We build high-purity gas lines for chip-making tools. Valves, regulators and filters have to come out of these lines for service and go back without leaking. We need a weld-on gland for a metal-gasket face seal fitting: one end is butt-welded to 1/4 in tube, and the other is pulled against a gasket by a nut. The gasket is replaced at every opening; the gland stays.

The lines carry dry nitrogen, argon, helium and hydrogen, from vacuum to cylinder pressure, in clean-room air. Gas must not be trapped or throttled in the gland. The fitter slides the nut on before welding with an orbital head, without filler.

The maker is a precision turning shop. Its lathes have no burnishing roller.

| Target or limit | Value |
|---|---|
| Yearly volume | 50,000 |
| Factory cost | €7 or less |
| Length, sealing line to weld end | 34 mm or less |
| Working pressure, room temperature | 300 bar |
| Working pressure at 300 °C | 250 bar |
| Helium leak | 1 × 10⁻⁹ std cm³/s or less |
| Wetted finish | Ra 0.25 µm or finer |

| Must fit | Given sizes, mm |
|---|---|
| Tube, stainless, ASTM A269 | 6.35 outside, 0.89 wall |
| Orbital weld head | grips 6 of straight tube diameter |
| Gasket, annealed steel, 150 HV | 11.9 × 5.6 × 0.7, sealed on a 7.85 circle |
| Face outside the sealing circle | 0.4 behind the sealing line |
| Gasket retainer | clips on 11.4 diameter |
| Nut's thrust | taken 4.8 behind the sealing line |
| Nut bore; longest nut | 9.1; 18.0 |
| Female nut | 9/16-18 thread, 12.76 core |

Tightening is 1/8 turn past finger tight, 1.411 mm pitch, which loads the joint to about 9 kN.

## Design

**Two loads that hardly meet**

The gland sees two separate loads. Gas pressure acts on the whole bore and is worst where the wall is thinnest, at the tube weld. The nut's 9 kN runs from the thrust face through the head to the gasket, and never reaches the weld.

At 300 bar, gas inside the 7.85 mm sealing circle pushes the joint apart with 30 MPa × 48.4 mm² = 1.45 kN. The nut's force is about six times that, so the clamping load governs the head.

Welding without filler anneals the metal beside the joint. I therefore have to size the weld end on annealed strength, whatever condition the bar arrives in. The sealing end needs the opposite: it must be clearly harder than a 150 HV gasket, or it will take a dent at each closing.

**One piece, or a head on a tube**

The first choice is whether to turn the whole gland from bar or weld a short turned head to a length of tube. A 13 mm bar blank 30.5 mm long weighs about 32 g and the finished gland 11 g, so one piece throws away some 21 g of steel before the parting cut. The welded version saves part of that, but it adds a weld in the gas path, another leak test, and heat close to the face that must stay hard. At a €7 target the extra operations cost more than the chips. Cold heading would save metal too, but it can fold laps into the wetted surface and can't form the long bore. One turned piece it is.

The second choice is the body behind the head. Kept at tube size, 6.35 mm, it would leave the 9.1 mm nut 2.75 mm of play, enough for an 18 mm nut to lean more than 8 degrees before its thread catches. I make the shank 8.9 mm. The play falls to 0.2 mm, and over the 17 mm that guides the nut the lean is about 0.7 degrees.

The length then adds up from the neighbours:

- 4.8 mm from the sealing crest to the thrust face.
- 18.56 mm of shank, relief included. After the blend at its far end, 18.39 mm remains for the 18.0 mm nut.
- 0.74 mm of bevel, at 60 degrees from the axis. At 30 degrees it would take 2.2 mm.
- 6.4 mm of stub. The blend and the edge break leave 6.18 mm straight for the weld head's 6 mm.

That makes 30.5 mm. With the nut pushed against the head, 7.7 mm stands free behind it for welding.

**The weld end sets the pressure**

The stub is 6.35 mm outside with a 4.6 mm bore, so its wall is 0.875 mm. The tube's nominal bore is 4.57 mm, and the step at the weld is under 0.02 mm a side. A 4.0 mm bore would be stronger, but it would put a 0.29 mm ledge in the gas path and make the weld join unequal walls.

Hoop stress at the bore is pressure × (6.35² + 4.6²) / (6.35² − 4.6²), or 3.21 times pressure. At 300 bar that is 96 MPa, against an allowable 115 MPa for annealed 316L. I rate the gland at 340 bar, where the stress is 109 MPa. With the wall at a lower limit of 0.85 mm it is 3.31 × 34 MPa = 113 MPa. A rating of 351 bar would put that thin wall at 116 MPa, just over the allowable.

Both edges of the weld end are broken by only 0.05 mm. A real chamfer would take away metal that the weld has no filler to replace.

**A face that dents the gasket and stays whole**

An eighth of a turn at 1.411 mm pitch advances 0.18 mm, shared by two glands, so each bead sinks at most 0.09 mm. I give the bead a 0.8 mm radius. At that depth it touches over a band 0.74 mm wide and enters the gasket at a slope of 27 degrees. A 0.4 mm radius would touch over only 0.5 mm and enter at 39 degrees, which is closer to cutting.

The mean pressure on the band is 9,000 N / (π × 7.85 × 0.74 mm²), about 490 MPa. That is what decides the bar. Annealed 316L is no harder than the gasket. A precipitation-hardened stainless would be hard enough, but hydrogen embrittles such steels and the weld would upset the heat treatment. Burnishing the bead would harden it locally, but the shop has no roller. I choose 316L bar, lightly cold-drawn to ASTM A276 condition S, with a yield of 515 MPa and about 260 HV. That puts the bead 110 HV above the gasket with no extra operation. The head may not be annealed after turning.

The bead stands 0.4 mm proud, so the outer face still clears the gasket by 0.31 mm when tight. Inside the bead, a flat at that same level would form a narrow slot under the gasket. I run a cone instead, at 55 degrees from the axis and tangent to the bead, down to the bore 0.96 mm below the crest. At the gasket's inner edge the gap is then about 0.5 mm, and it opens towards the flow, so purge gas can sweep it.

**Where the nut pushes**

The collar is 12.65 mm across, which passes the female nut's 12.76 mm core and centres the head in it. It is 1.6 mm thick. In front of it the nose is 11.4 mm for the retainer, with a 0.5 mm radius on its front edge.

The inside corner behind the collar needs a radius, and I use 0.25 mm. On the plain shank that radius would reach 9.4 mm diameter, and the 9.1 mm nut would ride on it. A relief 8.5 mm across and 1.0 mm long brings the end of the radius in to 9.0 mm, so a centred nut seats flat. Its entry slopes at 30 degrees.

The collar's rims are rounded by 0.2 mm, so the nut bears between 9.1 and 12.25 mm diameter. That is 52.8 mm², or 170 MPa. Shear through the 4.4 mm deep head at the nut's bore is 9,000 / (π × 9.1 × 4.4) = 72 MPa. Both are well under yield.

**Turning, and what it asks**

Bar of 13 mm suits the collar with little to remove, which serves the cost target. The first collet set-up has the weld end outward. It turns the stub, shank and thrust face, faces the weld end together with the stub, and makes the bore. The second grips the plain shank and finishes the head. The bead is cut in one pass over the crest, so tool marks run round the seal and not across it.

The bore is 6.4 diameters long and has one size from the weld end to the cone. It is drilled 4.3 mm, reamed 4.54 mm and honed to 4.58 mm. Electropolishing takes about 0.01 mm a side and brings it to 4.6 mm. No abrasive touches the bead. Passivating, washing, capping and bagging follow.

Apart from the packing, bar is the only bought material. There is nothing to assemble at the factory. The fitter slides the nut on from the weld end with its thread toward the head, welds the tube under argon purge, fits a new gasket, runs the nuts finger tight and turns the female nut 1/8 turn while holding the male one.

**Check against the brief**

- Volume, 50,000 a year: suits bar turning; shop capacity is still to be confirmed.
- Cost, €7: not costed. One piece, bar close to collar size, a single bore diameter and no separate hardening serve it.
- Length: met, 30.5 mm against 34 mm.
- 300 bar at room temperature: met, 96 MPa at the stub's bore against 115 MPa. With the wall at a lower limit of 0.85 mm it is 99 MPa.
- 250 bar at 300 °C: to be tested. I estimate 91 MPa equivalent stress at the stub's bore, against a yield near 108 MPa for hot annealed metal.
- Leak, 1 × 10⁻⁹ std cm³/s: to be tested with helium.
- Ra 0.25 µm: to be measured after electropolishing.
- Gas not throttled: met, the 4.6 mm bore is no narrower than the tube's 4.57 mm.
- Gas not trapped: to be tested by purging; the bore has no pocket and the mouth is an open cone.
- Fits: met at nominal sizes for tube, weld head, gasket, retainer and centred nuts. An off-centre male nut does not seat fully flat, as below.

Some weak spots remain. My 340 bar rating has only 2% in hand with the wall at 0.85 mm. The bead's mean pressure is close to yield, so local peaks there and in the relief's root need checking over repeated closings. A male nut pushed fully to one side reaches 0.05 mm onto the root radius, where it stands 0.005 mm off the face. The relief has to go down to 8.4 mm across before release, which ends the radius at 8.9 mm, just where that nut begins to bear. No hard stop limits the squeeze; it depends on the fitter's turn. The gland has no flats to hold it, and if it rotates on the gasket the bead is scored. A scored gland has to be cut off and replaced. This stays open until the shank gets wrench flats behind the nut; they aren't in the model yet, and the 34 mm limit leaves 3.5 mm of extra length for them.

design.py (build123d, millimetres) builds the pieces and their assembly, and ends with product, the parts list, where each made piece names the folder of its shop programs. Its other words: bodies: what moves as one, the first standing still; order: each copy with the way it comes from, and how far; stands: false if it is held, hung or bolted down; mounted: what a wall, door or bench holds; part_of: the larger machine; yearly: how many are made in a year; spec: the ratings, loads, sizes and flows of such a product.

FILE: design.py
"""Long 1/4 in face seal gland with a tube butt weld end, turned from 316L bar."""
from math import cos, radians, sin, sqrt, tan

from build123d import *


# The axis is Z: the weld end lies at 0, the bead's crest at LENGTH.
LENGTH = 30.5
BORE_D = 4.6
STUB_D, STUB_L = 6.35, 6.4  # butt weld end for 1/4 x 0.035 in tube, ASTM A269
BEVEL_ANGLE = 60  # stub to shank, from the axis
SHANK_D = 8.9  # 1/4 in face seal: carries the nut, bore 9.1
RELIEF_D, RELIEF_L, RELIEF_ANGLE = 8.5, 1.0, 30  # lets the nut seat flat on the collar
COLLAR_D, COLLAR_L = 12.65, 1.6  # 1/4 in face seal: passes the nut's 9/16-18 thread
NOSE_D = 11.4  # 1/4 in face seal: takes the gasket retainer
HEAD_L = 4.8  # 1/4 in face seal: from the collar's thrust face to the crest
BEAD_D = 7.85  # 1/4 in face seal: crest circle on the 11.9 x 5.6 gasket
BEAD_H = 0.4  # 1/4 in face seal: proud of the end face
BEAD_R = 0.8  # dents the gasket without cutting it
MOUTH_ANGLE = 55  # cone from bead to bore, from the axis
WELD_R = 0.05  # both edges of the weld end, each under a tenth of the wall: the weld has no filler
BEVEL_R = 0.3  # both ends of the bevel
COLLAR_R, NOSE_R = 0.2, 0.5  # rims
ROOT_R = 0.25  # inside corners

# Lightly cold-drawn fitting bar, yield 515 MPa: the bead is 110 HV harder than an annealed 316L gasket.
# The lathe has no burnishing roller, so the bead is fine-turned and electropolished
STOCK_CONDITION = "cold-drawn, ASTM A276 condition S, 260 HV"

SHANK_Z = STUB_L + (SHANK_D - STUB_D) / 2 / tan(radians(BEVEL_ANGLE))
THRUST_Z = LENGTH - HEAD_L
RELIEF_Z = THRUST_Z - RELIEF_L
NOSE_Z = THRUST_Z + COLLAR_L
FACE_Z = LENGTH - BEAD_H

# The sealing face from the outside in, as (radius, z); the cone is tangent to the bead.
BEAD_FOOT = (BEAD_D / 2 + sqrt(BEAD_R**2 - (BEAD_R - BEAD_H) ** 2), FACE_Z)
BEAD_CREST = (BEAD_D / 2, LENGTH)
BEAD_FLANK = (BEAD_D / 2 - BEAD_R * cos(radians(MOUTH_ANGLE)),
              LENGTH - BEAD_R * (1 - sin(radians(MOUTH_ANGLE))))
THROAT = (BORE_D / 2, BEAD_FLANK[1] - (BEAD_FLANK[0] - BORE_D / 2) / tan(radians(MOUTH_ANGLE)))


def corners(sketch, *points):
    """The sketch's vertices at the given (radius, z) points."""
    return [sketch.vertices().sort_by_distance((r, z, 0))[0] for r, z in points]


def make_gland():
    stub, shank, relief, collar, nose = (d / 2 for d in (STUB_D, SHANK_D, RELIEF_D, COLLAR_D, NOSE_D))
    ramp = (shank - relief) / tan(radians(RELIEF_ANGLE))
    with BuildPart() as gland:
        with BuildSketch(Plane.XZ) as wall:
            # Bore, stub, shank, collar, nose and sealing bead
            with BuildLine():
                Polyline(BEAD_FLANK, THROAT, (BORE_D / 2, 0),
                         (stub, 0), (stub, STUB_L),
                         (shank, SHANK_Z), (shank, THRUST_Z),
                         (collar, THRUST_Z), (collar, NOSE_Z),
                         (nose, NOSE_Z), (nose, FACE_Z), BEAD_FOOT)
                ThreePointArc(BEAD_FOOT, BEAD_CREST, BEAD_FLANK)
            make_face()

            # Relief behind the collar
            Polygon((shank, RELIEF_Z), (shank, THRUST_Z), (relief, THRUST_Z), (relief, RELIEF_Z + ramp),
                    align=None, mode=Mode.SUBTRACT)

            # Blends and edge breaks
            fillet(corners(wall, (BORE_D / 2, 0), (stub, 0)), WELD_R)
            fillet(corners(wall, (stub, STUB_L), (shank, SHANK_Z)), BEVEL_R)
            fillet(corners(wall, (collar, THRUST_Z), (collar, NOSE_Z)), COLLAR_R)
            fillet(corners(wall, (nose, FACE_Z)), NOSE_R)
            fillet(corners(wall, (relief, THRUST_Z), (nose, NOSE_Z), BEAD_FOOT), ROOT_R)
        revolve(axis=Axis.Z)
    return gland.part


AXIS_H = COLLAR_D / 2

if __name__ == "__main__":
    assembly = Compound(children=[
        Location((0, 0, AXIS_H), (0, 90, 0)) * make_gland(),  # Gland-1
    ])

RATED_BAR = 340  # at room temperature, with the stub's wall down to 0.85
RANGE_C = [-196, 538]  # with a 316L gasket
BAR_UP_TO_C = {38: RATED_BAR, 204: 320, 316: 280, RANGE_C[1]: 230}  # set by the stub, which the weld anneals
NUT_N = 9000  # 1/8 turn past finger tight on a steel gasket, from the bead to the collar's thrust face

product = {
    "name": "Face seal gland, 1/4 in, long, tube butt weld",
    "yearly": 50000,
    "pieces": {"Gland": {"folder": "gland", "material": "stainless steel 316L", "condition": STOCK_CONDITION,
                         "finish": "polished stainless steel"}},
    "bodies": {"gland": ["Gland-1"]},
    "order": [{"put": ["Gland-1"]}],
    "part_of": "high-purity gas line",
    "stands": False,
    "mounted": ["Gland-1"],  # held by the line's tube weld and nut, not by a wall
    "spec": {
        "size": [LENGTH, COLLAR_D, COLLAR_D],
        "grams": 11,
        "mates": [["Gland-1", "face seal 1/4 gland", [LENGTH, 0, AXIS_H], [1, 0, 0]],
                  ["Gland-1", "weld end 6.35", [0, 0, AXIS_H], [-1, 0, 0]]],
        "vacuum": ["Gland-1"],
        "wetted": ["Gland-1"],
        "meets": ["N2", "Ar", "He", "H2"],
        "bar": RATED_BAR,
        "range_c": RANGE_C,
        "bar_up_to_c": BAR_UP_TO_C,
        "loads": [{"in": "Gland-1", "bar": RATED_BAR},
                  {"on": "Gland-1", "newtons": NUT_N, "way": [-1, 0, 0], "at": [LENGTH, 0, AXIS_H]}],
        "flows": [{"of": "nitrogen", "bar": RATED_BAR, "bore": BORE_D,
                   "in": [1, 0, AXIS_H], "out": [LENGTH - 1, 0, AXIS_H]}],
    },
}
